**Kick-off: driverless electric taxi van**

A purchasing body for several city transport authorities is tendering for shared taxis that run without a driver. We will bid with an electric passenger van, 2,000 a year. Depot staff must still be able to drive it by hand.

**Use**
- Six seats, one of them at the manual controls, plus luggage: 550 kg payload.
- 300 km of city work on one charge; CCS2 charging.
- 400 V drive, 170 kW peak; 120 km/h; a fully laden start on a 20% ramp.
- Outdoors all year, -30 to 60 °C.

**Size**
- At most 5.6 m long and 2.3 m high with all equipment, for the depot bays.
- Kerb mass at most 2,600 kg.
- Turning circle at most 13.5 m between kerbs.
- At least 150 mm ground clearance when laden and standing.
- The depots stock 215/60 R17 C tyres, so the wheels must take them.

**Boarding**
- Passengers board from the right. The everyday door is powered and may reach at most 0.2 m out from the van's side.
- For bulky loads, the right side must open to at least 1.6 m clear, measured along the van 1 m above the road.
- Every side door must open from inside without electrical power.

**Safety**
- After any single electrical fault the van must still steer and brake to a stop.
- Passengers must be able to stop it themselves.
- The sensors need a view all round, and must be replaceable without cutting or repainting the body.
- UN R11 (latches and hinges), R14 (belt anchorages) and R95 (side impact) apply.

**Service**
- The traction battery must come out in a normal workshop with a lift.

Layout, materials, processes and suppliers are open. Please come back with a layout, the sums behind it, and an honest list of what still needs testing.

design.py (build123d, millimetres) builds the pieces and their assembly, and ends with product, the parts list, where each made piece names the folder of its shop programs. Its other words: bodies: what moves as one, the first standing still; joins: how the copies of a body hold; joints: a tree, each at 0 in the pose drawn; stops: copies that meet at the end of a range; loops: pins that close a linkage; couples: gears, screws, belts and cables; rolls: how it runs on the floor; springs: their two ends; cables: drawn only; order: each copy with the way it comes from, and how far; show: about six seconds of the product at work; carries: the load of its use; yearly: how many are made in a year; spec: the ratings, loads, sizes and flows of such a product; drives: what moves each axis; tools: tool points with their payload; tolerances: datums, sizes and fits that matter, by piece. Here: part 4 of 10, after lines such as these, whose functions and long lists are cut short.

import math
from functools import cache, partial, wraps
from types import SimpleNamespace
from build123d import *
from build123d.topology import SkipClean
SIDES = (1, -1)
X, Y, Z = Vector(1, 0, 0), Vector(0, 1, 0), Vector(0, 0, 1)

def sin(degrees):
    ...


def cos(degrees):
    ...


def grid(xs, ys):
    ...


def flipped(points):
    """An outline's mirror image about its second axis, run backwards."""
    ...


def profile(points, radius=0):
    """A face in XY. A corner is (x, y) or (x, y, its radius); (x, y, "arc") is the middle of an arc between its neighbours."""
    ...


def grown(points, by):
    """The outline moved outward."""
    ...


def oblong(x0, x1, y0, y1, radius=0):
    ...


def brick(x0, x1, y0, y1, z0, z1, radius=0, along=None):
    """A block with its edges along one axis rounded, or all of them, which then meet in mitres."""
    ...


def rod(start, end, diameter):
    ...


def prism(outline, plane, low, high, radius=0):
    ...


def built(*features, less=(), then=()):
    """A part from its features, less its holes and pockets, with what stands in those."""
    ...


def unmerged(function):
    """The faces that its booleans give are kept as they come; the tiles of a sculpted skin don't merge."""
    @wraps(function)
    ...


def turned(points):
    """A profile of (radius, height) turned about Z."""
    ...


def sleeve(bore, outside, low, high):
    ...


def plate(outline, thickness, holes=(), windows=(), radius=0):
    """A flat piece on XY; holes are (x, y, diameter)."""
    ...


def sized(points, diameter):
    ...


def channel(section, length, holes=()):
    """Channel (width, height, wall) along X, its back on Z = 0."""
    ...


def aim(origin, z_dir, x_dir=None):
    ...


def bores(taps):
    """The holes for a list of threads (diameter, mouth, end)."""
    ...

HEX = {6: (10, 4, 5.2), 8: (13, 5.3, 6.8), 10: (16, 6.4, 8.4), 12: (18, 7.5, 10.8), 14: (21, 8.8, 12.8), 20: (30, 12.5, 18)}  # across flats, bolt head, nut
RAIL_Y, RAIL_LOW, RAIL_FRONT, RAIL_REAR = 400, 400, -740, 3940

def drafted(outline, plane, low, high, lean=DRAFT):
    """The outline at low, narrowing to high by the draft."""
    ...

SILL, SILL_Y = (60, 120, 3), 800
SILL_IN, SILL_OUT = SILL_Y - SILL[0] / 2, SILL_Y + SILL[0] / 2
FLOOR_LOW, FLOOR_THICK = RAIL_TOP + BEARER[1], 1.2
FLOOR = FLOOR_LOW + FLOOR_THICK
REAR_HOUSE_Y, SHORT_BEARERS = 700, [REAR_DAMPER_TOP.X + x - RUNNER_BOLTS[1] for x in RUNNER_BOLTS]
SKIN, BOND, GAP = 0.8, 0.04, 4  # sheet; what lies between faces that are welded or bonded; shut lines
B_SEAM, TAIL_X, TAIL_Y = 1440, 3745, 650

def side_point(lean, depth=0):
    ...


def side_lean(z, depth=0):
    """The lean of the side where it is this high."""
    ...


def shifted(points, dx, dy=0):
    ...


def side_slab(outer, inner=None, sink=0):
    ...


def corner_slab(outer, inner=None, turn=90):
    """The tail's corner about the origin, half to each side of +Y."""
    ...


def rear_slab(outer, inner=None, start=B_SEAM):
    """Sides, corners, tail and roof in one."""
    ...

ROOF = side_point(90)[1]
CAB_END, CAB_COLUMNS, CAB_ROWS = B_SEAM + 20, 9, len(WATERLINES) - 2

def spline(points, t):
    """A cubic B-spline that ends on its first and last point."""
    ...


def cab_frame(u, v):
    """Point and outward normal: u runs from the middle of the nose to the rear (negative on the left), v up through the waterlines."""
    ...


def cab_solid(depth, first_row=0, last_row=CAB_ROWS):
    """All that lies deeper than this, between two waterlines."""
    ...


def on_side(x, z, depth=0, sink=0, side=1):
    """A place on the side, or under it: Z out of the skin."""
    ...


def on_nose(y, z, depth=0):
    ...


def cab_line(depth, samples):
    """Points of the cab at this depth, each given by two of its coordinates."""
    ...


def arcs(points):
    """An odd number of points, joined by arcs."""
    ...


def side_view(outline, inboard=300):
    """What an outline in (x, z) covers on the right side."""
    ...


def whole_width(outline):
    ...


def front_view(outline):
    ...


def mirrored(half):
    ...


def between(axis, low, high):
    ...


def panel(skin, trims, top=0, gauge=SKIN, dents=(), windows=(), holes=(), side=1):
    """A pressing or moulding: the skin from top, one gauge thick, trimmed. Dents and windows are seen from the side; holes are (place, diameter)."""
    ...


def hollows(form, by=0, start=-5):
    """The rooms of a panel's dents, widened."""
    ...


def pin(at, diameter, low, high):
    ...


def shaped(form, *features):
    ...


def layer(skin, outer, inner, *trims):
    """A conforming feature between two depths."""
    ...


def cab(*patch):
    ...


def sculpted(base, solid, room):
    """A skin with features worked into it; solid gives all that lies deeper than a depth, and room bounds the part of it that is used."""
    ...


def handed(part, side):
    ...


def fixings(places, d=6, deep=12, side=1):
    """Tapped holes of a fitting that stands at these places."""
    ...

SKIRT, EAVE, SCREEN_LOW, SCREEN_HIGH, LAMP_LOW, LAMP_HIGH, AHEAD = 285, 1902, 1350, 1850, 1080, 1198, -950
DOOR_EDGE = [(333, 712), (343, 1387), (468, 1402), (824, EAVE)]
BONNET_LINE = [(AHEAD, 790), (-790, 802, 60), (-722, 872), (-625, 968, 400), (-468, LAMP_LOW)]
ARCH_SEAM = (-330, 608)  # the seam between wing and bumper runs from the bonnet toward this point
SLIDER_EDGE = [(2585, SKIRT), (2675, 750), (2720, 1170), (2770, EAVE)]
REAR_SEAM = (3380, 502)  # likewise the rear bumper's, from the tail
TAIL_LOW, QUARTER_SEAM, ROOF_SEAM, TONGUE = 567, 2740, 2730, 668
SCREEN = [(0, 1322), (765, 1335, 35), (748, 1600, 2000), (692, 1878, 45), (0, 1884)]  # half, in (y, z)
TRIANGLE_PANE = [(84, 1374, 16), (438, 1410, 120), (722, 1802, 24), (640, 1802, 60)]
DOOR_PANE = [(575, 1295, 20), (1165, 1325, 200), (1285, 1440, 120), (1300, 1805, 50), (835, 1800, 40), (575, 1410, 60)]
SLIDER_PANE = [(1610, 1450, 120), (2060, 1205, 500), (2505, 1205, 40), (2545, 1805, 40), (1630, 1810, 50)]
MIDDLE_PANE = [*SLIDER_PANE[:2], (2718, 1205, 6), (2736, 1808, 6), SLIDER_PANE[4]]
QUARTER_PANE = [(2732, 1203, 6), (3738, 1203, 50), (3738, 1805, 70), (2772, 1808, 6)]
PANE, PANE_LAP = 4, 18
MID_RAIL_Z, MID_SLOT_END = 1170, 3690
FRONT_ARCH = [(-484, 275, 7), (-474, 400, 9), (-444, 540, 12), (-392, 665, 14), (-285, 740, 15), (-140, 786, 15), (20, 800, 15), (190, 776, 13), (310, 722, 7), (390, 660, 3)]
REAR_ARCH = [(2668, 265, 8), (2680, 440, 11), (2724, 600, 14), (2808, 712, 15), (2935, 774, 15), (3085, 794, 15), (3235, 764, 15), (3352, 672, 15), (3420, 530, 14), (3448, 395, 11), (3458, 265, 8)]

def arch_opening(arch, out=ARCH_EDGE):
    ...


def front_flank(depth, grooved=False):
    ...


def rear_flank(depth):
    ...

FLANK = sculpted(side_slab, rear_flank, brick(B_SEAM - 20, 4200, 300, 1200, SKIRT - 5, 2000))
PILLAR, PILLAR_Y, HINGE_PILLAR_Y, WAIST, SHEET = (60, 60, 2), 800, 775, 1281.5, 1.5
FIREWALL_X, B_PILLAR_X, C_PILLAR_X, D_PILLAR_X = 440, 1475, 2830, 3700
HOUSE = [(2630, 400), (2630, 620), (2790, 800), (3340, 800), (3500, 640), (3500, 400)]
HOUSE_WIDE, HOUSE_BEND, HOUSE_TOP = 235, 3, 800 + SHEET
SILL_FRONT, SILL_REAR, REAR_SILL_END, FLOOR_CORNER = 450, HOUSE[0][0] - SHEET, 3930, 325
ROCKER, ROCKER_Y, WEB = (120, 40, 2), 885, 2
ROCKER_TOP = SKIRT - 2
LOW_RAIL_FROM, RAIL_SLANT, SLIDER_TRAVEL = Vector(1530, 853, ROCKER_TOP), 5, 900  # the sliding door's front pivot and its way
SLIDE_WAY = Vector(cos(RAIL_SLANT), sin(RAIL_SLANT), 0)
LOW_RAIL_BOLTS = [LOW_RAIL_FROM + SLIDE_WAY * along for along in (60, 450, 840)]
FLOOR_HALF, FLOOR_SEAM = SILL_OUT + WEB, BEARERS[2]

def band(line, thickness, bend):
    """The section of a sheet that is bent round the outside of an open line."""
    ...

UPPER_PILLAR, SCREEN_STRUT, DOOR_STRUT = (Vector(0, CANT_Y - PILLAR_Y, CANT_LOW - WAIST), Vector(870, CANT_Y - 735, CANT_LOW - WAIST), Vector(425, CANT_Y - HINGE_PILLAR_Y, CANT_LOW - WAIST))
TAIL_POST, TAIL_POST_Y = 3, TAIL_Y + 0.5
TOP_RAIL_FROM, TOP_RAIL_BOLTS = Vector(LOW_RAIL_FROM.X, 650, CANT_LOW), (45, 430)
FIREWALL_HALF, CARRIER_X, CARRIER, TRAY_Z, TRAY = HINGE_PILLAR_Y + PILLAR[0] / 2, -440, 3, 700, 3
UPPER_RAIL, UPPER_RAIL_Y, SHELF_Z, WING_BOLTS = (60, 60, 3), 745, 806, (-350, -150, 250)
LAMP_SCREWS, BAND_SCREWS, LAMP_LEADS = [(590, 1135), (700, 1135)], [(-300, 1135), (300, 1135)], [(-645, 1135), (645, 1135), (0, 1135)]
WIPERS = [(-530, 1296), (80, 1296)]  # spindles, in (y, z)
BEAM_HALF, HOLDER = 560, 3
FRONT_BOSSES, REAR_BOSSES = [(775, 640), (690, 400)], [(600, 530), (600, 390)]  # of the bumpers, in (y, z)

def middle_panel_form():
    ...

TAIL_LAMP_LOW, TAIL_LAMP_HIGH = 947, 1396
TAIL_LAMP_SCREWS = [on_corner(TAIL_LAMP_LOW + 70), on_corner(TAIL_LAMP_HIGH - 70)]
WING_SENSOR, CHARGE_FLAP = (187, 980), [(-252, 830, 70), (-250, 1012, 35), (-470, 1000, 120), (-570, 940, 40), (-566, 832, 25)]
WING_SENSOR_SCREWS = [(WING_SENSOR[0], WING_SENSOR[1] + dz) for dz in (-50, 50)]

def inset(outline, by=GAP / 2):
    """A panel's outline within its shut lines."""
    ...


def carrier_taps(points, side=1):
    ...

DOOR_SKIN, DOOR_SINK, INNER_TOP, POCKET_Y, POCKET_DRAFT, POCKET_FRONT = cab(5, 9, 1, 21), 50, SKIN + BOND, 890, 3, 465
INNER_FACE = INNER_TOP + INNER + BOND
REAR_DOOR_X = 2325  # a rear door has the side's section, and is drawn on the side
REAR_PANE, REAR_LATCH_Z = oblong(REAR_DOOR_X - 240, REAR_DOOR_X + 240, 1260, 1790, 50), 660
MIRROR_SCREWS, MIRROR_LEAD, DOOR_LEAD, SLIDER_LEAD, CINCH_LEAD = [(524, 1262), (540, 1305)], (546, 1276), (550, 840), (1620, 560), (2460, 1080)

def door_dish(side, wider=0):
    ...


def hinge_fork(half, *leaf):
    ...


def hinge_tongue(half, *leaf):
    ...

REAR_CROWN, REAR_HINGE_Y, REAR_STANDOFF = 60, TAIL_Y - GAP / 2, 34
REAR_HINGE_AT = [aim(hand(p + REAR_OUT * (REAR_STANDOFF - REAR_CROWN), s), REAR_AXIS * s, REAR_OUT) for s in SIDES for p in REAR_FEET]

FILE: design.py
def hinge_foot(y0, y1, half):
    """Crowned, so that one hinge seats on the tail at both heights."""
    return rod((REAR_CROWN - REAR_STANDOFF, y0, 0), (REAR_CROWN - REAR_STANDOFF, y1, 0), 2 * REAR_CROWN) & brick(-REAR_STANDOFF - 4, -9, y0, y1, -half, half)


@cache
def make_rear_hinge_fork():
    cheeks = [brick(-14, 9, 0, 20, s * 13, s * 24) for s in SIDES]
    return hinge_fork(24, hinge_foot(3, 45, 20), brick(-16, 9, 14, 28, -24, 24), *cheeks)


@cache
def make_rear_hinge_tongue():
    """Folded right back, its foot lies on the fork's bridge."""
    return hinge_tongue(24, hinge_foot(-70, -4, 11.5), brick(-19, -8, -8, 3, -6, 6))


HINGE_SHELF = 8


def hinge_shelf(k):
    """Behind a rear hinge: lies against the corner's skin and the tail post, and ties them to the D pillar."""
    z, depth, post, back = (REAR_HINGE_AT[k] * Pos(-REAR_STANDOFF, 0)).position.Z, SKIN + BOND, TAIL_POST_Y + TAIL_POST, D_PILLAR_X + PILLAR[0] / 2
    r = min(side_point(side_lean(z + dz, depth), depth)[0] for dz in (-HINGE_SHELF / 2, HINGE_SHELF / 2)) - TAIL_Y
    skin = [(TAIL_X + math.sqrt(r * r - (y - TAIL_Y) ** 2), y) for y in (post, post + 35, post + 70)]
    pillar = PILLAR_Y + max(z - WAIST, 0) * UPPER_PILLAR.Y / UPPER_PILLAR.Z
    return z, [(skin[0][0] - 95, post), *arcs(skin), (back + 6, pillar + 14), (back + 6, pillar + 6), (back, pillar + 6), (back, pillar - 24)]


@cache
def make_lower_hinge_shelf():
    return plate(hinge_shelf(0)[1], HINGE_SHELF)


@cache
def make_upper_hinge_shelf():
    return plate(hinge_shelf(1)[1], HINGE_SHELF)


def shelf_at(k):
    return [aim((0, 0, hinge_shelf(k)[0] - s * HINGE_SHELF / 2), Z * s, X) for s in SIDES]



LOW_RAIL_AT, CARRIAGE = aim(LOW_RAIL_FROM, Z, SLIDE_WAY), 40
LOW_RAIL_TAPS = [(8, (along, 0, 0), (along, 0, 16)) for along in ((p - LOW_RAIL_FROM).length for p in LOW_RAIL_BOLTS)]
ARM_PIVOT, ARM_LONG, ARM_HALF, POP = Vector(2520, 875, MID_RAIL_Z), 250, 6, 35
ARM_PIN = ARM_PIVOT + X * ARM_LONG
TOP_RAIL = (32, 25, 2)


def against_slider(*features):
    """Features that end on the cabin side of the sliding door's box."""
    return built(*features, less=[side_slab(-20, INNER_FACE, DOOR_SINK)])


@cache
def make_door_drive_rail():
    end = SLIDER_TRAVEL + CARRIAGE
    motor = [brick(end - 110, end - 10, -75, -20, 0, 70, 6, Axis.Y), brick(end - 100, end - 20, -22, -8, 0, 6), rod((end - 210, -50, 35), (end - 108, -50, 35), 48)]
    return built(brick(-CARRIAGE - 16, end + 16, -10, 10, 0, 22), brick(-CARRIAGE - 16, -CARRIAGE, -10, 10, 0, 36), brick(end, end + 16, -10, 10, 0, 36), *motor, less=bores(LOW_RAIL_TAPS))


@cache
def make_door_carriage():
    return built(brick(-CARRIAGE, CARRIAGE, -15, 15, 9, 40), rod((0, 0, 40), (0, 0, 75), 14), less=[brick(-CARRIAGE, CARRIAGE, -10.05, 10.05, 0, 22.05)])


@cache
def make_door_carriage_bracket():
    x, y, z = LOW_RAIL_FROM
    arm = prism([(y - 12, z + 78), (y + 16, z + 78), (y + 30, z + 100), (y + 90, z + 100), (y + 90, z + 170), (y + 55, z + 170), (y - 12, z + 110)], Plane.YZ, x - 15, x + 15)
    return built(against_slider(rod((x, y, z + 40.05), (x, y, z + 85), 32), arm), less=[rod((x, y, z + 40), (x, y, z + 76), 14.1)])


@cache
def make_door_cinch_motor():
    x, y, z = ARM_PIVOT
    return built(against_slider(brick(x - 95, x + 18, y - 18, y + 45, z - 32, z + 28, 6, Axis.Y)), less=[brick(x - 22, x + 20, y - 20, y + 45, z - ARM_HALF - 0.05, z + ARM_HALF + 0.05)], then=[rod((x, y, z - 10), (x, y, z + 10), 14)])


@cache
def make_door_swing_arm():
    eyes = [rod((x, 0, -ARM_HALF), (x, 0, ARM_HALF), 30) for x in (0, ARM_LONG)]
    return built(brick(0, ARM_LONG, -12, 12, -ARM_HALF, ARM_HALF), *eyes, less=[rod((0, 0, -10), (0, 0, 10), 14.1), rod((ARM_LONG, 0, -10), (ARM_LONG, 0, 10), 10.1)])


MID_RAIL_TAPS = [(8, (x, SILL_OUT, MID_RAIL_Z), (x, SILL_OUT + 16, MID_RAIL_Z)) for x in (C_PILLAR_X, D_PILLAR_X)]


@cache
def make_middle_door_rail():
    return built(brick(ARM_PIN.X - 70, D_PILLAR_X + 25, SILL_OUT, SILL_OUT + 20, MID_RAIL_Z - 14, MID_RAIL_Z + 14), less=bores(MID_RAIL_TAPS))


@cache
def make_middle_door_carriage():
    x, y, z = ARM_PIN
    cheeks = [brick(x - 16, x + 16, y - 20, y + 15, z + s * (ARM_HALF + 0.05), z + s * 16) for s in SIDES]
    return built(brick(x - 25, x + 45, SILL_OUT + 6, y - 17, z - 22, z + 22), *cheeks, less=[brick(x - 30, x + 50, SILL_OUT, SILL_OUT + 20.05, z - 14.05, z + 14.05), rod((x, y, z - 20), (x, y, z + 20), 10.1)])

TOP_RAIL_LEAD = 30


@cache
def make_top_door_rail():
    return channel(TOP_RAIL, SLIDER_TRAVEL + TOP_RAIL_LEAD + 40, [((along + TOP_RAIL_LEAD, 0, 0), (along + TOP_RAIL_LEAD, 0, TOP_RAIL[2]), 7) for along in TOP_RAIL_BOLTS])


@cache
def make_top_roller_arm():
    x, y, z = TOP_RAIL_FROM
    return against_slider(brick(x - 14, x + 14, y - 12, y + 140, z - 42, z - 30), brick(x - 20, x + 20, y + 100, y + 150, z - 90, z - 30), rod((x, y, z - 32), (x, y, z - 22), 10), rod((x, y, z - 23), (x, y, z - 9), 24))


# ---------------------------------------------------------------- door seals, drawn as they are before the doors press them by a fifth

SEAL_THICK, SEAL_LAP, EAVE_LAP, SEAL_LOW, JAMB_X, JAMB_TOP = 8, 17, 12, ROCKER_TOP + 12, FIREWALL_X + PILLAR[0], WAIST - 0.5
TUCK = (1415, 1585)  # where the sliding door's front edge swings inward: the seals only wipe its upper and lower edge there
TAIL_AT = Pos(TAIL_X - TAIL_Y, REAR_DOOR_X) * Rot(0, 0, -90)


def strip(skin, outline, top=INNER_TOP, dents=(), windows=()):
    """Lies under the skin beside a shut line, and under the door's rim."""
    return shaped(panel(skin, [side_view(outline)], top, INNER_TOP + SEAL_THICK - top, dents, windows))


def jamb_line(flange, box, step):
    """Beside the front door's inner face, in (y, z): at one depth along its rim, up to a height, and at another along its box."""
    at = lambda depth, sink, heights: [(p.Y - sink, p.Z) for p in cab_line(depth, [{"x": JAMB_X, "z": z} for z in heights])]
    return [*at(flange, 0, (ROCKER_TOP + 13, step)), *at(box, DOOR_SINK, (step, *range(420, 1261, 40), JAMB_TOP))]


@cache
def make_door_jamb():
    """Closes the step at the front. The hinges' pocket ahead of it has no lid."""
    edge, inner = jamb_line(INNER_TOP + SEAL_THICK, INNER_FACE + 12, 362), FIREWALL_HALF - 20
    return plate([(FLOOR_HALF, ROCKER_TOP), (940, ROCKER_TOP), *edge, (inner, JAMB_TOP), (inner, FLOOR), (FLOOR_HALF, FLOOR)], WEB)


@cache
def make_jamb_seal():
    section = jamb_line(INNER_TOP, INNER_FACE - 3, 377) + jamb_line(INNER_TOP + SEAL_THICK + 8, INNER_FACE + 20, 354)[::-1]
    return built(prism(section, Plane.XY, -6, WEB + 6), less=[make_door_jamb()])


@cache
def make_sill_seal(side):
    face = ROCKER_Y + ROCKER[0] / 2
    low, high = (side_point(side_lean(z, INNER_TOP), INNER_TOP) for z in (ROCKER_TOP, SEAL_LOW))
    section = [(face, 262), (face + 4, 262), low, high, (high[0] - 5, SEAL_LOW), (face + 2, ROCKER_TOP), (face, ROCKER_TOP - 4)]
    return handed(built(prism(section, Plane.YZ, JAMB_X - 6, SILL_REAR - WEB), less=[side_view(oblong(*TUCK, SKIRT + 1, SEAL_LOW + 1))] * (side > 0)), side)


@cache
def make_door_seal(side):
    (x0, z0), (x1, _) = DOOR_EDGE[2:]
    slant = lambda z, by: (x0 + (x1 - x0) * (z - z0) / (EAVE - z0) + by, z)
    low, high, lap = EAVE - EAVE_LAP, EAVE + EAVE_LAP, SEAL_LAP + 4
    return handed(strip(cab(6, 9, 14, CAB_ROWS), [slant(1440, lap), slant(low, lap), (B_SEAM, low), (B_SEAM, high), slant(high, -lap), slant(1440, -lap)]), side)


SLOT_SEAL = (MID_RAIL_Z - 24, MID_RAIL_Z + 24)


@cache
def make_sliding_door_seal():
    (x0, _), (x1, _), low, high, wiper = *SLIDER_EDGE[2:], EAVE - EAVE_LAP, EAVE + EAVE_LAP, EAVE - 3
    return strip(side_slab, [(x0 + SEAL_LAP, SLOT_SEAL[1]), (x1 + SEAL_LAP, high), (B_SEAM, high), (B_SEAM, wiper), (TUCK[1], wiper), (TUCK[1] + 20, low), (x1 - SEAL_LAP, low), (x0 - SEAL_LAP, SLOT_SEAL[1])])


@cache
def make_lower_sliding_door_seal():
    line = [(SLIDER_EDGE[0][0], SEAL_LOW), SLIDER_EDGE[1], (SLIDER_EDGE[2][0], SLOT_SEAL[0])]
    return strip(side_slab, shifted(line, SEAL_LAP) + shifted(line[::-1], -SEAL_LAP))


@cache
def make_rail_slot_seal():
    """Two hollow lips behind the middle rail's slot, which the swing arm parts."""
    start = SLIDER_EDGE[2][0] - SEAL_LAP
    return built(layer(side_slab, INNER_TOP, INNER_TOP + 2 * SEAL_THICK, side_view(oblong(start, MID_SLOT_END + 20, *SLOT_SEAL))), less=[side_view(oblong(start - 1, MID_SLOT_END, MID_RAIL_Z - 0.25, MID_RAIL_Z + 0.25))])


def upright(x0, x1, low=SEAL_LOW + 1):
    return oblong(x0, x1, low, EAVE - EAVE_LAP - 1)


@cache
def make_meeting_seal(side):
    """Under the front door's rear edge; bonded to the sliding door on the right, and to the middle panel on the left."""
    bead = strip(cab(8, 9, 1, 21), upright(B_SEAM - SEAL_LAP - 3, B_SEAM + 1), dents=[door_dish(side, 1.5)])
    foot = strip(side_slab, upright(B_SEAM - 2, B_SEAM + 24), INNER_FACE if side > 0 else INNER_TOP, [door_dish(side, 3.2 if side > 0 else 1)])
    return handed(built(bead, foot), side)


@cache
def make_tail_seal():
    half, low = TAIL_POST_Y, TAIL_LOW - 3
    ring = strip(side_slab, oblong(REAR_DOOR_X - half, REAR_DOOR_X + half, low, EAVE + EAVE_LAP), windows=[oblong(REAR_DOOR_X + SEAL_LAP - half, REAR_DOOR_X + half - SEAL_LAP, low + 22, EAVE - EAVE_LAP)])
    return built(ring, strip(side_slab, oblong(REAR_DOOR_X - half, REAR_DOOR_X + half, FLOOR, low + 3), 4))


@cache
def make_rear_meeting_seal():
    """Bonded to the left door, which shuts first."""
    return built(strip(side_slab, upright(REAR_DOOR_X - SEAL_LAP, REAR_DOOR_X + 1, TAIL_LOW + 20)), strip(side_slab, upright(REAR_DOOR_X - 1, REAR_DOOR_X + SEAL_LAP, TAIL_LOW + 20), INNER_FACE))


@cache
def make_wheel_house_seal(side):
    """Between the wheel house and the skin, drawn squeezed by a third."""
    inside, outside = band([*HOUSE[:-1], (HOUSE[-1][0], FLOOR_LOW - 15)], -10, HOUSE_BEND + 10)[1], band([*HOUSE[:-1], (HOUSE[-1][0], FLOOR_LOW - 15)], 0, HOUSE_BEND)[0]
    foam = prism(outside + inside[::-1], Plane.XZ, -1010, 20 - REAR_HOUSE_Y - HOUSE_WIDE) & rear_flank(INNER_TOP)
    return handed(built(foam, less=[make_lower_sliding_door_seal()] if side > 0 else hollows(middle_panel_form(), INNER_TOP)[:1]), side)


# ---------------------------------------------------------------- glass, bonded on; the front doors' panes are fixed too

def pane(skin, outline, side=1):
    return handed(built(layer(skin, -PANE - BOND, -BOND, side_view(outline))), side)


@cache
def make_windscreen():
    return built(layer(cab(-5, 5, 14, 21), -5 - BOND, -BOND, front_view([(0, SCREEN[0][1], "arc"), (*SCREEN[1][:2], 0), (760, 1365), *SCREEN[2:-1], *flipped(SCREEN[2:-1]), (-760, 1365), (-SCREEN[1][0], SCREEN[1][1], 0)])))


@cache
def make_triangle_pane(side):
    return pane(cab(4, 7, 14, 20), TRIANGLE_PANE, side)


@cache
def make_door_pane(side):
    return pane(cab(6, 9, 8, 19), DOOR_PANE, side)


@cache
def make_quarter_pane(side):
    return pane(side_slab, QUARTER_PANE, side)


@cache
def make_sliding_door_pane():
    return pane(side_slab, SLIDER_PANE)


@cache
def make_middle_pane():
    return pane(side_slab, MIDDLE_PANE, -1)


@cache
def make_rear_pane():
    return pane(side_slab, REAR_PANE)


def surround(skin, outline, side=1):
    """A rubber bead round a door's pane."""
    return handed(built(layer(skin, -PANE - 1, -BOND, side_view(grown(outline, 14)) - side_view(grown(outline, 0.2)))), side)


@cache
def make_door_pane_surround(side):
    return surround(cab(6, 9, 8, 19), DOOR_PANE, side)


@cache
def make_sliding_pane_surround():
    return surround(side_slab, SLIDER_PANE)


@cache
def make_screen_camera():
    """In its cover, behind the top of the windscreen."""
    return built(layer(cab(-1, 1, 16, 19), 0, 45, front_view(mirrored([(70, 1700, 25), (115, 1825, 15)]))))


# ---------------------------------------------------------------- bumpers: mouldings that are welded to one another, and screwed from behind

BUMPER, INSERT, BUMPER_LOW, BUMPER_SPLIT, BOSS, PILOT, BOSS_DRAFT, PILOT_DRAFT = 3.8, 3, 300, 897, 9.5, 3.8, 0.55, 0.3
FASCIA = inset([(AHEAD, BUMPER_LOW - 2), (ARCH_SEAM[0], BUMPER_LOW - 2), ARCH_SEAM, *BONNET_LINE[2::-1]])
INTAKE = [(700, BUMPER_LOW), (530, 580)]
VENT = [(876, BUMPER_LOW), (802, 605), (846, 748), (BUMPER_SPLIT, 748)]
CHEEK_Z, CHEEK_TUCK = 576, 0.13  # under this crease the cheeks between intake and vents lean back, by so much a millimetre
FACET_Y = INTAKE[1][0] + (INTAKE[0][0] - INTAKE[1][0]) * (INTAKE[1][1] - CHEEK_Z) / (INTAKE[1][1] - BUMPER_LOW)  # from here the intake's ends turn back to meet them
FACET_TUCK = CHEEK_TUCK * (CHEEK_Z - BUMPER_LOW) / (INTAKE[0][0] - FACET_Y)
END_BOSSES, END_BOSS_Y = [(-572, 450), (-535, 450)], 905  # hold the front bumper's ends, in (x, z)
REAR_END_BOSSES, REAR_END_BOSS_Y = [(3545, 385), (3605, 385)], 930
SENSOR_HOLE, FRONT_SENSORS, REAR_SENSORS, NOSE_CAMERA = 20, [(y, 715) for y in (-720, -330, 330, 720)], [(y, 470) for y in (-520, -200, 200, 520)], (0, 709)
FRONT_HOLDER_X, REAR_HOLDER_X = RAIL_FRONT, RAIL_REAR + SILL[0] + HOLDER

def boss_set(places, long, under, wall):
    """Screw bosses that reach from these places to the back of a moulding, and their pilot holes."""
    cones = lambda d, draft, room: [at * Solid.make_cone(d / 2, d / 2 + long * math.tan(math.radians(draft)), long) & room for at in places]
    return cones(BOSS, BOSS_DRAFT, under(wall / 2)), cones(PILOT, -PILOT_DRAFT, under(wall - 0.5))


def bosses(points, x, way, under, wall):
    return boss_set([aim((x, y, z), X * way) for y, z in mirrored(points)], 110, under, wall)


def end_bosses(points, y, under, wall):
    return boss_set([aim((x, y, z), Y) for x, z in points], 70, under, wall)


def leaned(depth, by_y, by_z, back):
    """The nose, moved back by so much a millimetre of y and of z."""
    return cab_solid(depth, 0, 6).transform_geometry(Matrix([[1, by_y, by_z, back], [0, 1, 0, 0], [0, 0, 1, 0], [0, 0, 0, 1]]))


@cache
@unmerged
def fascia(depth):
    return cab_solid(depth, 1, 7) - (brick(AHEAD, -620, 7 - BUMPER_SPLIT, BUMPER_SPLIT - 7, 200, 680) - leaned(depth, 0, -CHEEK_TUCK, CHEEK_TUCK * CHEEK_Z))


@cache
@unmerged
def intake_face(depth):
    facet = brick(AHEAD, -620, FACET_Y - 60, 800, 200, 680) - leaned(depth, FACET_TUCK, 0, -FACET_TUCK * FACET_Y)
    return cab_solid(depth, 1, 5) - facet - facet.mirror(Plane.XZ)


def front_bumper_form():
    outline = mirrored([INTAKE[1], INTAKE[0], *VENT, (BUMPER_SPLIT, 950)])
    room = prism(grown(outline, 6), Plane.YZ, AHEAD, -560) & between("z", 0, 885)
    return panel(sculpted(None, fascia, room), [front_view(outline), whole_width(FASCIA)], gauge=BUMPER, holes=[(on_nose(*p), SENSOR_HOLE) for p in (*FRONT_SENSORS, NOSE_CAMERA)])


def front_bosses():
    return bosses(FRONT_BOSSES, FRONT_HOLDER_X, -1, fascia, BUMPER)


@cache
def make_front_bumper():
    cones, pilots = front_bosses()
    return built(shaped(front_bumper_form(), *cones), less=pilots)


def bumper_corner_form(side):
    return panel(sculpted(None, front_flank, brick(-760, -320, 880, 1200, 290, 885)), [side_view(FASCIA, BUMPER_SPLIT) - arch_opening(FRONT_ARCH)], gauge=BUMPER, side=side)


def corner_bosses():
    return end_bosses(END_BOSSES, END_BOSS_Y, lambda depth: cab_solid(depth, 1, 5), BUMPER)


def slots(*outlines):
    return front_view(oblong(-1000, 1000, 0, 1000)) - [front_view(outline) for outline in outlines]


def intake_form():
    edge = lambda z: 480 - (z - 312) * 215 / 118  # where the slats end and the hatched triangles begin
    rows = [(z, z + 19) for z in range(316, 430, 30)]
    slats = [[(y0 or -edge(a), a), (y1 or edge(a), a), (y1 or edge(b), b), (y0 or -edge(b), b)] for a, b in rows for y0, y1 in ((0, -125), (-115, 115), (125, 0))]
    hatches = [[(s * (edge(a) + 30), a), (s * (490 + (a - 312) * 0.25), a), (s * (490 + (a - 312) * 0.25), a + 7), (s * (edge(a + 7) + 30), a + 7)] for a in range(338, 430, 14) for s in SIDES]
    outline = mirrored([(INTAKE[0][0] + 18, BUMPER_LOW), (INTAKE[1][0] + 8, INTAKE[1][1] + 15)])
    return panel(sculpted(None, intake_face, brick(AHEAD, -640, -740, 740, 290, 610)), [front_view(outline), slots(*slats, *hatches)], BUMPER + BOND, INSERT)


VENT_MOUTH, VENT_FLOOR, VENT_BACK = -800, -650, BUMPER + BOND
VENT_WEDGE = [(866, 280), (BUMPER_SPLIT, 280), (BUMPER_SPLIT, 618), (782, 618)], [(884, 282), (893, 282), (893, 610), (860, 610)]  # at its mouth and on its floor
LOUVRE_FIELD, LOUVRE_DEEP, LOUVRES = [(804, 623), (BUMPER_SPLIT, 623), (BUMPER_SPLIT, 749), (842, 749)], 18, range(638, 740, 16)


def vent_rooms(by=0):
    """The deep wedge, and the shallow field of louvres above it."""
    wedge = Solid.make_loft([(Plane.YZ.offset(x) * profile(grown(outline, by))).outer_wire() for x, outline in zip((VENT_MOUTH, VENT_FLOOR + by), VENT_WEDGE)], ruled=True)
    return [wedge, drafted(grown(LOUVRE_FIELD, by), Plane.YZ, VENT_MOUTH, VENT_FLOOR, 1) - Pos(LOUVRE_DEEP, 0, 0) * cab_solid(VENT_BACK + by, 2, 6)]


def vent_hollow():
    wedge, field = vent_rooms()
    return [wedge, field - [prism([(-770, z - 0.8), (-660, z - 1.9), (-660, z + 1.9), (-770, z + 0.8)], Plane.XZ, -910, -790) for z in LOUVRES]]


def vent_lump():
    """The vent before it is hollowed: its pockets, and a flange behind the bumper."""
    flange = front_view([(VENT[0][0] - 14, 280), (886, 280), (886, 762), (VENT[2][0] - 10, 762), (VENT[1][0] - 14, VENT[1][1])]) & between("x", VENT_MOUTH, VENT_FLOOR)
    return (flange - fascia(VENT_BACK + INSERT)).fuse(*vent_rooms(INSERT)) & between("z", BUMPER_LOW, 800)


@cache
def make_bumper_corner(side):
    cones, pilots = corner_bosses()
    return handed(built(shaped(bumper_corner_form(1), *cones), less=pilots), side)


@cache
def make_intake_grille():
    return shaped(intake_form())


@cache
def make_corner_vent(side):
    return handed(built(vent_lump() & fascia(VENT_BACK), less=vent_hollow()), side)


LIP_LOW, LIP_KNEE, LIP_END, LIP_SHELF = 252, 274, -496, 46
LIP_PROUD = [(-0.2, 52), (1, 50), (2, 42), (2.6, 32), (3.2, 20), (3.7, 14), (4.2, 12), (4.8, 11), (5.6, 11)]  # along the nose, how far it stands out


def lip_plan(share, by):
    """The bumper's foot in plan, moved out by a share of the lip's reach and a distance."""
    points = []
    for u, proud in LIP_PROUD:
        point, normal = cab_frame(u, 1.3)
        points.append(tuple(point + Vector(normal.X, normal.Y).normalized() * (share * proud + by))[:2])
    return [*arcs(points), (points[-1][0], points[0][1])]


def lip_solid(wall=0):
    levels = [(LIP_LOW - 5, 1, 2 - wall), (LIP_KNEE - wall / 2, 1, -wall), (BUMPER_LOW - wall, 0, 3 - wall / 2)]
    return Solid.make_loft([Pos(0, 0, z) * profile(lip_plan(share, by)).outer_wire() for z, share, by in levels], ruled=True)


def lip_trim():
    return prism(oblong(AHEAD, LIP_END, 0, 1100), Plane.XY, LIP_LOW, 400) - prism(lip_plan(0, -LIP_SHELF), Plane.XY, 0, 500)


@cache
def make_bumper_lip(side):
    return handed(built(lip_solid() & lip_trim(), less=[lip_solid(INSERT)]), side)


@cache
def make_bumper_strip():
    line = [(AHEAD, 760), (-745, 778, 80), (-670, 790, 80), (-520, 678)]
    return built(layer(cab(-6, 6, 3, 6), -8, -BOND, whole_width(line + shifted(line, 0, 17)[::-1])))


REAR_FASCIA, REAR_SPLIT = [(REAR_SEAM[0], SKIRT), (3455, SKIRT), (3900, 350), (4200, 350), (4200, TAIL_LOW - GAP), (TAIL_X, TAIL_LOW - GAP), (REAR_SEAM[0], REAR_SEAM[1] - GAP)], 700


def on_tail(y, z, depth=0):
    return Pos(0, y) * TAIL_AT * on_side(REAR_DOOR_X, z, depth)


def rear_bumper_form():
    return panel(rear_slab, [side_view(REAR_FASCIA, -REAR_SPLIT) & between("y", -1000, REAR_SPLIT)], gauge=INSERT, holes=[(on_tail(*p), SENSOR_HOLE) for p in REAR_SENSORS])


def rear_bosses():
    return bosses(REAR_BOSSES, REAR_HOLDER_X, 1, rear_slab, INSERT)


def rear_corner_form(side):
    return panel(FLANK, [side_view(REAR_FASCIA, REAR_SPLIT) - arch_opening(REAR_ARCH)], gauge=INSERT, side=side)


def rear_corner_bosses():
    return end_bosses(REAR_END_BOSSES, REAR_END_BOSS_Y, rear_slab, INSERT)


@cache
def make_rear_bumper():
    cones, pilots = rear_bosses()
    return built(shaped(rear_bumper_form(), *cones), less=pilots)


@cache
def make_rear_bumper_corner(side):
    cones, pilots = rear_corner_bosses()
    return handed(built(shaped(rear_corner_form(1), *cones), less=pilots), side)


STAY, STAY_WIDE, STAY_Y = 3, 60, 760
STAY_LINE = [(FRONT_HOLDER_X + HOLDER, STAY_Y), (-640, STAY_Y), (-600, END_BOSS_Y), (-515, END_BOSS_Y)]  # its outer face, in plan


@cache
def make_front_bumper_stay():
    """From the holder to the bumper's end, behind the vent."""
    (a, b, c, d), inside = STAY_LINE, grown([(STAY_LINE[0][0], 600), *STAY_LINE, (STAY_LINE[-1][0], 600)], -STAY)[1:-1]
    outline = [a, (*b, STAY), (*c, 2 * STAY), d, (d[0], inside[3][1]), (*inside[2], STAY), (*inside[1], 2 * STAY), (a[0], inside[0][1])]
    return built(prism(outline, Plane.XY, -STAY_WIDE / 2, STAY_WIDE / 2), less=[rod((x, END_BOSS_Y - STAY, 0), (x, END_BOSS_Y, 0), 6) for x, _ in END_BOSSES])


@cache
def make_rear_bumper_stay():
    """On the back of the wheel house."""
    x, (low, high) = HOUSE[-1][0] + SHEET, (REAR_END_BOSSES[0][1] + dz for dz in (-18, 18))
    return plate([(x, HOUSE[-1][1]), (x + 22, low, 10), (REAR_END_BOSSES[1][0] + 18, low, 10), (REAR_END_BOSSES[1][0] + 18, high, 10), (x, 480)], STAY, sized(REAR_END_BOSSES, 6))


@cache
def make_rear_bumper_strip(side):
    line = [(3535, 314), (3860, 367)]
    return handed(built(layer(rear_slab, -8, -BOND, side_view(line + shifted(line, 0, 17)[::-1]))), side)


def snap_in(face, wall, long):
    """Pushed in from outside up to its rim, until the barb of its rubber sleeve springs out behind the wall."""
    r, back = SENSOR_HOLE / 2, -wall - 0.1
    return turned([*face, (r + 1.5, 0.8), (r + 1.5, 0), (r - 0.05, 0), (r - 0.05, back), (r + 0.7, back), (r - 0.5, back - 5), (r - 0.5, 1 - long), (r - 1.5, -long), (0, -long)])


@cache
def make_parking_sensor(wall):
    return snap_in([(0, 0.8)], wall, 22)


@cache
def make_nose_camera():
    """In its bezel."""
    y, z = NOSE_CAMERA
    return built(on_nose(y, z) * snap_in([(0, 12), (6, 12, 3), (9, 0.8)], BUMPER, 32), layer(cab(-1, 1, 2, 6), -5, -BOND, front_view(oblong(y - 80, y + 80, z - 75, z + 35, 14))))


@cache
def make_plate_holder():
    return built(layer(cab(-2, 2, 1, 4), -8, BUMPER, front_view(oblong(-230, 230, 434, 574, 10))))


# ---------------------------------------------------------------- lamps; bought units with plastic cases have brass nuts moulded in

LAMP_SKIN, LAMP_INNER = cab(2, 6, 9, 14), 535
LAMP = [(-700, LAMP_LOW + 2), (-441, LAMP_LOW + 2), (-301, 1118), (-150, 1240), (-330, 1212), (-470, LAMP_HIGH - 3), (-700, LAMP_HIGH - 3)]
LAMP_LIGHT = [(-700, 1098), (-450, 1098, 30), (-365, 1122, 40), (-290, 1192, 3), (-470, 1182), (-700, 1182)]


def lamp_back(y0, y1, depth):
    return cab_solid(depth, 9, 14) & brick(-700, CARRIER_X, y0, y1, 1105, 1165)


def lamp_pegs(d):
    """They hold the reflector in the housing."""
    return [rod((x, y, 1113), (x + 24, y, 1113), d) for y in (575, 660) for x in [cab_line(8, [{"y": y, "z": 1113}])[0].X]]


@cache
def make_headlamp_housing(side):
    return handed(built(layer(LAMP_SKIN, 12, 16, side_view(LAMP, LAMP_INNER)), lamp_back(560, 725, 14), less=[*bores(carrier_taps(LAMP_SCREWS)), *lamp_pegs(5.95)]), side)


@cache
def make_headlamp_reflector(side):
    cells = [front_view(oblong(y0, y1, 1122, 1164, 8)) for y0, y1 in ((552, 625), (633, 706), (714, 785))]
    return handed(built(layer(LAMP_SKIN, 2 + BOND, 12 - BOND, side_view(LAMP_LIGHT, LAMP_INNER + 8)), *lamp_pegs(6), less=cells), side)


@cache
def make_headlamp_lens(side):
    return handed(built(layer(LAMP_SKIN, 0, 2, side_view(LAMP, LAMP_INNER))), side)


@cache
def make_nose_band():
    face = front_view(oblong(GAP - LAMP_INNER, LAMP_INNER - GAP, LAMP_LOW + 2, LAMP_HIGH - 3, 6))
    return built(layer(cab(-3, 3, 9, 13), 0, 6, face), *(lamp_back(y - 20, y + 20, 3) for y, _ in BAND_SCREWS), less=bores(carrier_taps(BAND_SCREWS)))


@cache
def make_tail_lamp():
    return built(corner_slab(-16, -BOND, 44) & prism(oblong(-100, 100, TAIL_LAMP_LOW, TAIL_LAMP_HIGH, 30), Plane.XZ, -500, 0), less=bores(fixings(TAIL_LAMP_SCREWS)))


STOP_LAMP_Z = 1914


@cache
def make_third_stop_lamp():
    """Over the rear doors."""
    return built(layer(side_slab, -8, -BOND, side_view(oblong(REAR_DOOR_X - 150, REAR_DOOR_X + 150, STOP_LAMP_Z - 7, STOP_LAMP_Z + 14))) & between("y", side_point(side_lean(STOP_LAMP_Z + 8))[0], 1000))


# ---------------------------------------------------------------- mirrors, wipers, side sensors, charge port

MIRROR_FOOT = [(348, 1244, 8), (558, 1236, 34), (558, 1340, 30), (348, 1334, 8)]
MIRROR_FIXINGS, WING_SENSOR_FIXINGS = [on_side(*p) for p in MIRROR_SCREWS], [on_side(*p) for p in WING_SENSOR_SCREWS]
MIRROR_PIVOT, MIRROR_FOLD, MIRROR_SPLIT, MIRROR_HUB = Vector(612, 974, 1324), 60, 1324, 40
MIRROR_AT = Pos(MIRROR_PIVOT.X, MIRROR_PIVOT.Y) * Rot(0, 0, -12)
# The shell, from its foot to its top: height, its inner and outer edge, its nose, and its rim round the glass.
MIRROR_SHELL = [(1268, -36, 104, -26, 34), (1278, -56, 120, -48, 40), (1310, -64, 130, -66, 42), (1370, -62, 130, -68, 42), (1440, -52, 123, -54, 42), (1484, -42, 114, -34, 41), (1501, -28, 100, -14, 38), (1506, -10, 82, 4, 32)]


def sector(inner, outer, low, high, first, last):
    """Part of a ring about Z, between two angles."""
    return Solid.revolve(Plane.XZ.rotated((0, 0, first)) * profile(oblong(inner, outer, low, high)), last - first, Axis.Z)


@cache
def make_mirror_foot(side):
    """A bevelled sail on the door, and the arm that sweeps out of it to the pivot."""
    x, y, _ = MIRROR_PIVOT
    sail = cab(6, 8, 10, 16)(-15, -BOND) & drafted(grown(MIRROR_FOOT, 8), Plane.XZ, -870, -925, 20)
    arm = prism([(385, 870), (552, 870), (x - 20, y - 34, 60), (x + 10, y), (x - 26, y + 24), (500, 915, 200)], Plane.XY, 1272, MIRROR_SPLIT - 0.2)
    arm = arm.chamfer(7, None, arm.edges().group_by(Axis.Z)[0] + arm.edges().group_by(Axis.Z)[-1]) - cab(6, 8, 10, 16)(-6, 90)
    hub = Pos(x, y) * turned([(0, 1268), (MIRROR_HUB - 8, 1268), (MIRROR_HUB, 1278), (MIRROR_HUB, MIRROR_SPLIT - 0.1), (10, MIRROR_SPLIT - 0.1), (10, MIRROR_SPLIT + 45), (0, MIRROR_SPLIT + 45)])
    return handed(built(sail, arm, hub, Pos(MIRROR_PIVOT) * sector(20, 30, -2, 8, 60, 80), less=bores(fixings(MIRROR_FIXINGS))), side)


@cache
def make_mirror_head(side):
    """With the glass in its rim, and the side repeater at its outer edge."""
    def section(z, inner, outer, nose, rim):
        wide, deep = outer - inner, rim - nose
        points = [(rim, inner), (rim - 0.55 * deep, inner + 0.06 * wide), (nose, inner + 0.36 * wide), (nose + 0.2 * deep, inner + 0.76 * wide), (rim - 0.35 * deep, outer - 0.03 * wide), (rim, outer)]
        return Wire([Edge.make_spline([(*p, z) for p in points]), Edge.make_line((rim, outer, z), (rim, inner, z))])
    shell = Solid.make_loft([section(*row) for row in MIRROR_SHELL])
    glass = prism([(-50, 1332, 14), (120, 1290, 26), (117, 1440, 200), (100, 1490, 30), (-32, 1490, 30)], Plane.YZ, 34, 50)
    repeater = prism([(6, 118, 3), (14, 133, 4), (36, 134, 3), (36, 118)], Plane.XY, 1292, 1346)
    over_arm = [prism([(-90, -90), (60, -90), (60, 0), (0, 0), (-90, 24)], Plane.XY, 1260, MIRROR_SPLIT), rod((0, 0, 1260), (0, 0, MIRROR_SPLIT), 2 * MIRROR_HUB + 2), rod((0, 0, 1260), (0, 0, MIRROR_SPLIT + 45.1), 20.1)]
    return handed(built(*(MIRROR_AT * part for part in (shell, repeater)), less=[*(MIRROR_AT * room for room in (glass, *over_arm)), Pos(MIRROR_PIVOT) * sector(19, 31, -2, 8.5, 60, 80 + MIRROR_FOLD)]), side)


@cache
def make_side_sensor(side):
    """Widest and proudest at its top, where the lidar is; the camera lies below. Its own y points down."""
    at, face = on_side(*WING_SENSOR), Plane((0, -42, 58), X, (0, sin(11), cos(11)))
    pod = cover([(-72, -104, 60), (72, -104, 60), (44, 102, 46), (-44, 102, 46)], -16, 64, 9, 15, [(face.origin, face.z_dir)])
    lenses = [face.location * Pos(*p) * turned([(0, -1), (r - 5, -3), (r, 1), (0, 1)]) for p, r in (((0, 0), 24), ((0, 92), 13))]
    return handed(built(at * pod, less=[*(at * lens for lens in lenses), front_flank(-BOND), *bores(fixings(WING_SENSOR_FIXINGS))]), side)


INLET_BRACKET, FLAP, FLAP_SWING = 3, 3, 80
INLET = Vector(-362, UPPER_RAIL_Y + UPPER_RAIL[0] / 2 + INLET_BRACKET, 918)  # the back of the inlet, which has the sizes of IEC 62196-3, Combo 2
INLET_FEET = grid((INLET.X - 38, INLET.X + 38), (INLET.Z - 38, INLET.Z + 50))
INLET_TAPS = [(6, (x, INLET.Y, z), (x, INLET.Y + 14, z)) for x, z in INLET_FEET]
FLAP_HINGE = on_side(CHARGE_FLAP[0][0] + 30, 940, 16) * Rot(90, 0, 0)  # Z up along the pin, X to the rear, Y out
FLAP_SKIN, FLAP_ARM = cab(3, 7, 4, 10), (46, 52, 160, 262)  # the swan neck: its radii, and the angles between which it lies


@cache
def make_charge_port():
    x, y, z = INLET
    inner, outer, first, last = FLAP_ARM
    bowl = [layer(FLAP_SKIN, FLAP + BOND, 8, side_view(grown(CHARGE_FLAP, 12))), layer(FLAP_SKIN, SKIN + BOND, 5, side_view(grown(CHARGE_FLAP, 11)) - side_view(CHARGE_FLAP))]
    behind_bowl = [brick(x - 48, x + 48, y, 1000, z - 62, z + 62, 14, Axis.Y), FLAP_HINGE * rod((0, 0, -20), (0, 0, 20), 2 * outer + 8)]
    sockets = [rod((x, y + 95, z + 22), (x, 1000, z + 22), 64), brick(x - 33, x + 33, y + 95, 1000, z - 52, z - 16, 17, Axis.Y)]
    swing = [FLAP_HINGE * room for room in (sector(0, outer + 1, -10.1, 10.1, first - 30, last + 10), rod((0, 0, -10.1), (0, 0, 10.1), 15), rod((0, 0, -18.1), (0, 0, 18.1), 6.1))]
    return built(*bowl, *(part & cab_solid(6, 3, 10) for part in behind_bowl), less=[*sockets, *swing, *bores(INLET_TAPS)])


@cache
def make_charge_flap():
    inner, outer, first, last = FLAP_ARM
    neck = [FLAP_HINGE * sector(inner, outer, -10, 10, first - 10, last) & cab_solid(1.5, 3, 10), FLAP_HINGE * Rot(0, 0, last - 3) * brick(0, inner + 2, -2, 2, -10, 10)]
    return built(layer(FLAP_SKIN, 0, FLAP, side_view(grown(CHARGE_FLAP, -3))), *neck, *(FLAP_HINGE * rod((0, 0, -h), (0, 0, h), d) for h, d in ((10, 12), (18, 6))))


@cache
def make_inlet_bracket():
    """Welded to the upper rail, it takes the plug's force."""
    x, _, z = INLET
    low = SHELF_Z + 10
    return plate([(x - 56, low, 6), (x + 90, low, 6), (x + 56, z + 66, 12), (x - 56, z + 66, 12)], INLET_BRACKET, [(x, z, 60), *sized(INLET_FEET, 7)])

WIPER_LEAN, WIPER_SWEEP, WIPER_SEAL, WIPER_SHAFT = 19, 80, 7, 10  # a spindle leans in the cowl, to stand square to the glass
WIPER_AT = [on_nose(*p) * Rot(0, 0, turn) * Rot(0, WIPER_LEAN, 0) for p, turn in zip(WIPERS, (73, 83))]
WIPER_THREAD = [(14, (0, 0, 0), (0, 0, 17))]
WIPER_BLADES, WIPER_Z = [(-500, 110), (130, 690)], 1354


def over_cowl(height):
    """All that lies higher than this over the cowl's face, seen from a spindle."""
    return Rot(0, -WIPER_LEAN, 0) * brick(-40, 40, -40, 40, height, 60)


def wiper_flat():
    return brick(WIPER_SHAFT / 2 - 1.5, 10, -10, 10, 17.5, 33)


@cache
def make_wiper_motor():
    neck = [rod((0, 0, -110), (0, 0, 5), 22) - over_cowl(-SKIN - BOND), rod((0, 0, -20), WIPER_THREAD[0][2], 14)]
    return built(*neck, rod((0, 0, -135), (0, 0, -95), 90), rod((0, 30, -115), (0, 130, -115), 52), less=[rod((0, 0, -120), (0, 0, 20), WIPER_SHAFT + 0.1)])


@cache
def make_wiper_shaft():
    return built(sleeve(0, WIPER_SHAFT, -119.95, 32), less=[wiper_flat()])


@cache
def make_wiper_seal():
    """A boot that fairs the spindle into the cowl; drawn before its nut squeezes it by 1.1."""
    return built(turned([(7, -12), (28, -12), (20, WIPER_SEAL + 0.8), (7, WIPER_SEAL + 0.8)]) & over_cowl(-0.3))


def lofted(stations):
    """A bar through (place on the nose, width, height), with a ridged back; it runs across the van."""
    ends = [at.position for at, _, _ in stations]
    sections = []
    for k, (at, wide, high) in enumerate(stations):
        way = ends[min(k + 1, len(ends) - 1)] - ends[max(k - 1, 0)]
        outline = [(-wide / 2, 0), (wide / 2, 0), (wide / 2, 0.6 * high), (wide / 4, high), (-wide / 4, high), (-wide / 2, 0.6 * high)]
        sections.append((Plane(at.position, at.z_axis.direction.cross(way), way) * profile(outline)).outer_wire())
    return Solid.make_loft(sections, ruled=True)


@cache
def make_wiper(k):
    """Capped head, knuckle, channel, rod, clip, and a flat blade with its spoiler. The knuckle is drawn stiff, and the washer's way is not drawn."""
    at, (y0, y1), y = WIPER_AT[k], WIPER_BLADES[k], WIPERS[k][0]
    middle, hub = (y0 + y1) / 2, (at * Pos(0, 0, 17)).position
    over = lambda share, height: on_nose(y + share * (middle - y), hub.Z - 4 + (WIPER_Z + 12 - hub.Z) * min(share * 1.25, 1) + 4 * share, -height)
    rubber = layer(cab(-4, 4, 13, 17), -14, -5 - 2 * BOND, front_view(oblong(y0, y1, WIPER_Z, WIPER_Z + 3)))
    spine = lofted([(on_nose(y0 - 4 + (y1 - y0 + 8) * n / 8, WIPER_Z - 3, -11), 15, 11 if 0 < n < 8 else 6) for n in range(9)])
    clip = lofted([(on_nose(middle + dy, WIPER_Z - 3, -15), wide, high) for dy, wide, high in ((-38, 14, 8), (-22, 22, 19), (22, 22, 19), (38, 14, 8))])
    arm = lofted([(aim(hub, at.z_axis.direction), 28, 16), (over(0.2, 19), 19, 15), (over(0.21, 17), 24, 19), (over(0.32, 18), 22, 18), (over(0.66, 22), 13, 11), (over(0.67, 24), 9, 5), (over(0.82, 26), 9, 5), (on_nose(middle - 10, WIPER_Z - 3, -26), 9, 5)])
    cap = at * turned([(0, 8.6), (21, 8.6), (19, 30), (14, 36), (0, 37)])
    return built(rubber, spine, clip, arm, cap, less=[pin(at, WIPER_SHAFT - 0.08, 10, 32) - at * wiper_flat(), pin(at, 28, 0, 18)])


@cache
def thin_nut():
    with BuildPart() as part:
        with BuildSketch():
            RegularPolygon(HEX[14][0] / 2, 6, major_radius=False)
            Circle(7, mode=Mode.SUBTRACT)
        extrude(amount=7)
    return part.part


# ---------------------------------------------------------------- roof sensors and their covers

COVER, CARRIER_HIGH, ROOF_FOOT, HOOD_TOP, REAR_POD_HIGH = 3.7, 20, 1870, 2046, 70
LIDAR_BASE = ROOF + CARRIER_HIGH
# The roof bar, from its middle outward: y, and the guide points (x, z) of its section from the front foot to the rear one. It rises into a pod at each end.
ROOF_BAR = [
    (0, (464, ROOF_FOOT), (476, 1930), (492, 1946), (600, 1952), (780, 1955), (900, 1952), (945, 1938), (975, ROOF_FOOT)),
    (220, (472, ROOF_FOOT), (484, 1930), (500, 1946), (610, 1952), (780, 1955), (905, 1952), (950, 1938), (978, ROOF_FOOT)),
    (400, (496, ROOF_FOOT), (508, 1928), (524, 1944), (630, 1950), (785, 1954), (925, 1953), (968, 1940), (992, ROOF_FOOT)),
    (480, (518, ROOF_FOOT), (530, 1927), (546, 1943), (645, 1954), (795, 1966), (950, 1966), (984, 1950), (1002, ROOF_FOOT)),
    (590, (552, ROOF_FOOT), (563, 1924), (580, 1944), (675, 1986), (800, 2048), (968, 2038), (992, 2020), (1010, ROOF_FOOT)),
    (680, (582, ROOF_FOOT), (592, 1922), (608, 1943), (688, 1990), (800, 2054), (968, 2042), (992, 2024), (1010, ROOF_FOOT)),
    (712, (592, ROOF_FOOT), (601, 1918), (616, 1937), (692, 1982), (801, 2048), (966, 2038), (991, 2020), (1010, ROOF_FOOT)),
    (722, (594, ROOF_FOOT), (604, 1900), (620, 1914), (696, 1952), (803, 2010), (964, 2005), (990, 1992), (1010, ROOF_FOOT)),
    (738, *((x, ROOF_FOOT - 10) for x in (596, 608, 624, 700, 805, 962, 989, 1010)))]
BAR_TAPER = 0.00014  # it narrows toward the front by this share of y for each millimetre


def cover(plan, low, top, draft, radius, slopes=(), wall=0):
    """A drafted hump with sloping faces (point, normal) and rounded edges; with a wall, its inside."""
    solid = drafted(grown(plan, -wall / cos(draft)) if wall else plan, Plane.XY, low, top - wall, draft)
    for point, normal in slopes:
        solid = solid.split(Plane(Vector(point), z_dir=Vector(normal)).offset(-wall), Keep.BOTTOM)
    sharp = lambda e: len({tuple(round(c, 2) for c in f.normal_at(e @ 0.5)) for f in solid.faces() if any(e.is_same(g) for g in f.edges())}) > 1
    return solid.fillet(radius - wall, [e for e in solid.edges() if min((e @ 0).Z, (e @ 1).Z) > low + 1 and sharp(e)])


def bar_point(u, v, depth=0):
    """u runs from the middle outward (negative on the left), v from the front to the rear."""
    def point(u, v):
        rows = [spline([(x, y * (1 - BAR_TAPER * (ROOF_BAR[-1][-1][0] - x)), z) for x, z in points], v) for y, *points in ROOF_BAR]
        x, y, z = spline([(rows[1][0], -rows[1][1], rows[1][2]), *rows], abs(u) + 1)
        return Vector(x, math.copysign(y, u), z)
    return point(u, v) - (point(u, v + 0.01) - point(u, v - 0.01)).cross(point(u + 0.01, v) - point(u - 0.01, v)).normalized() * depth
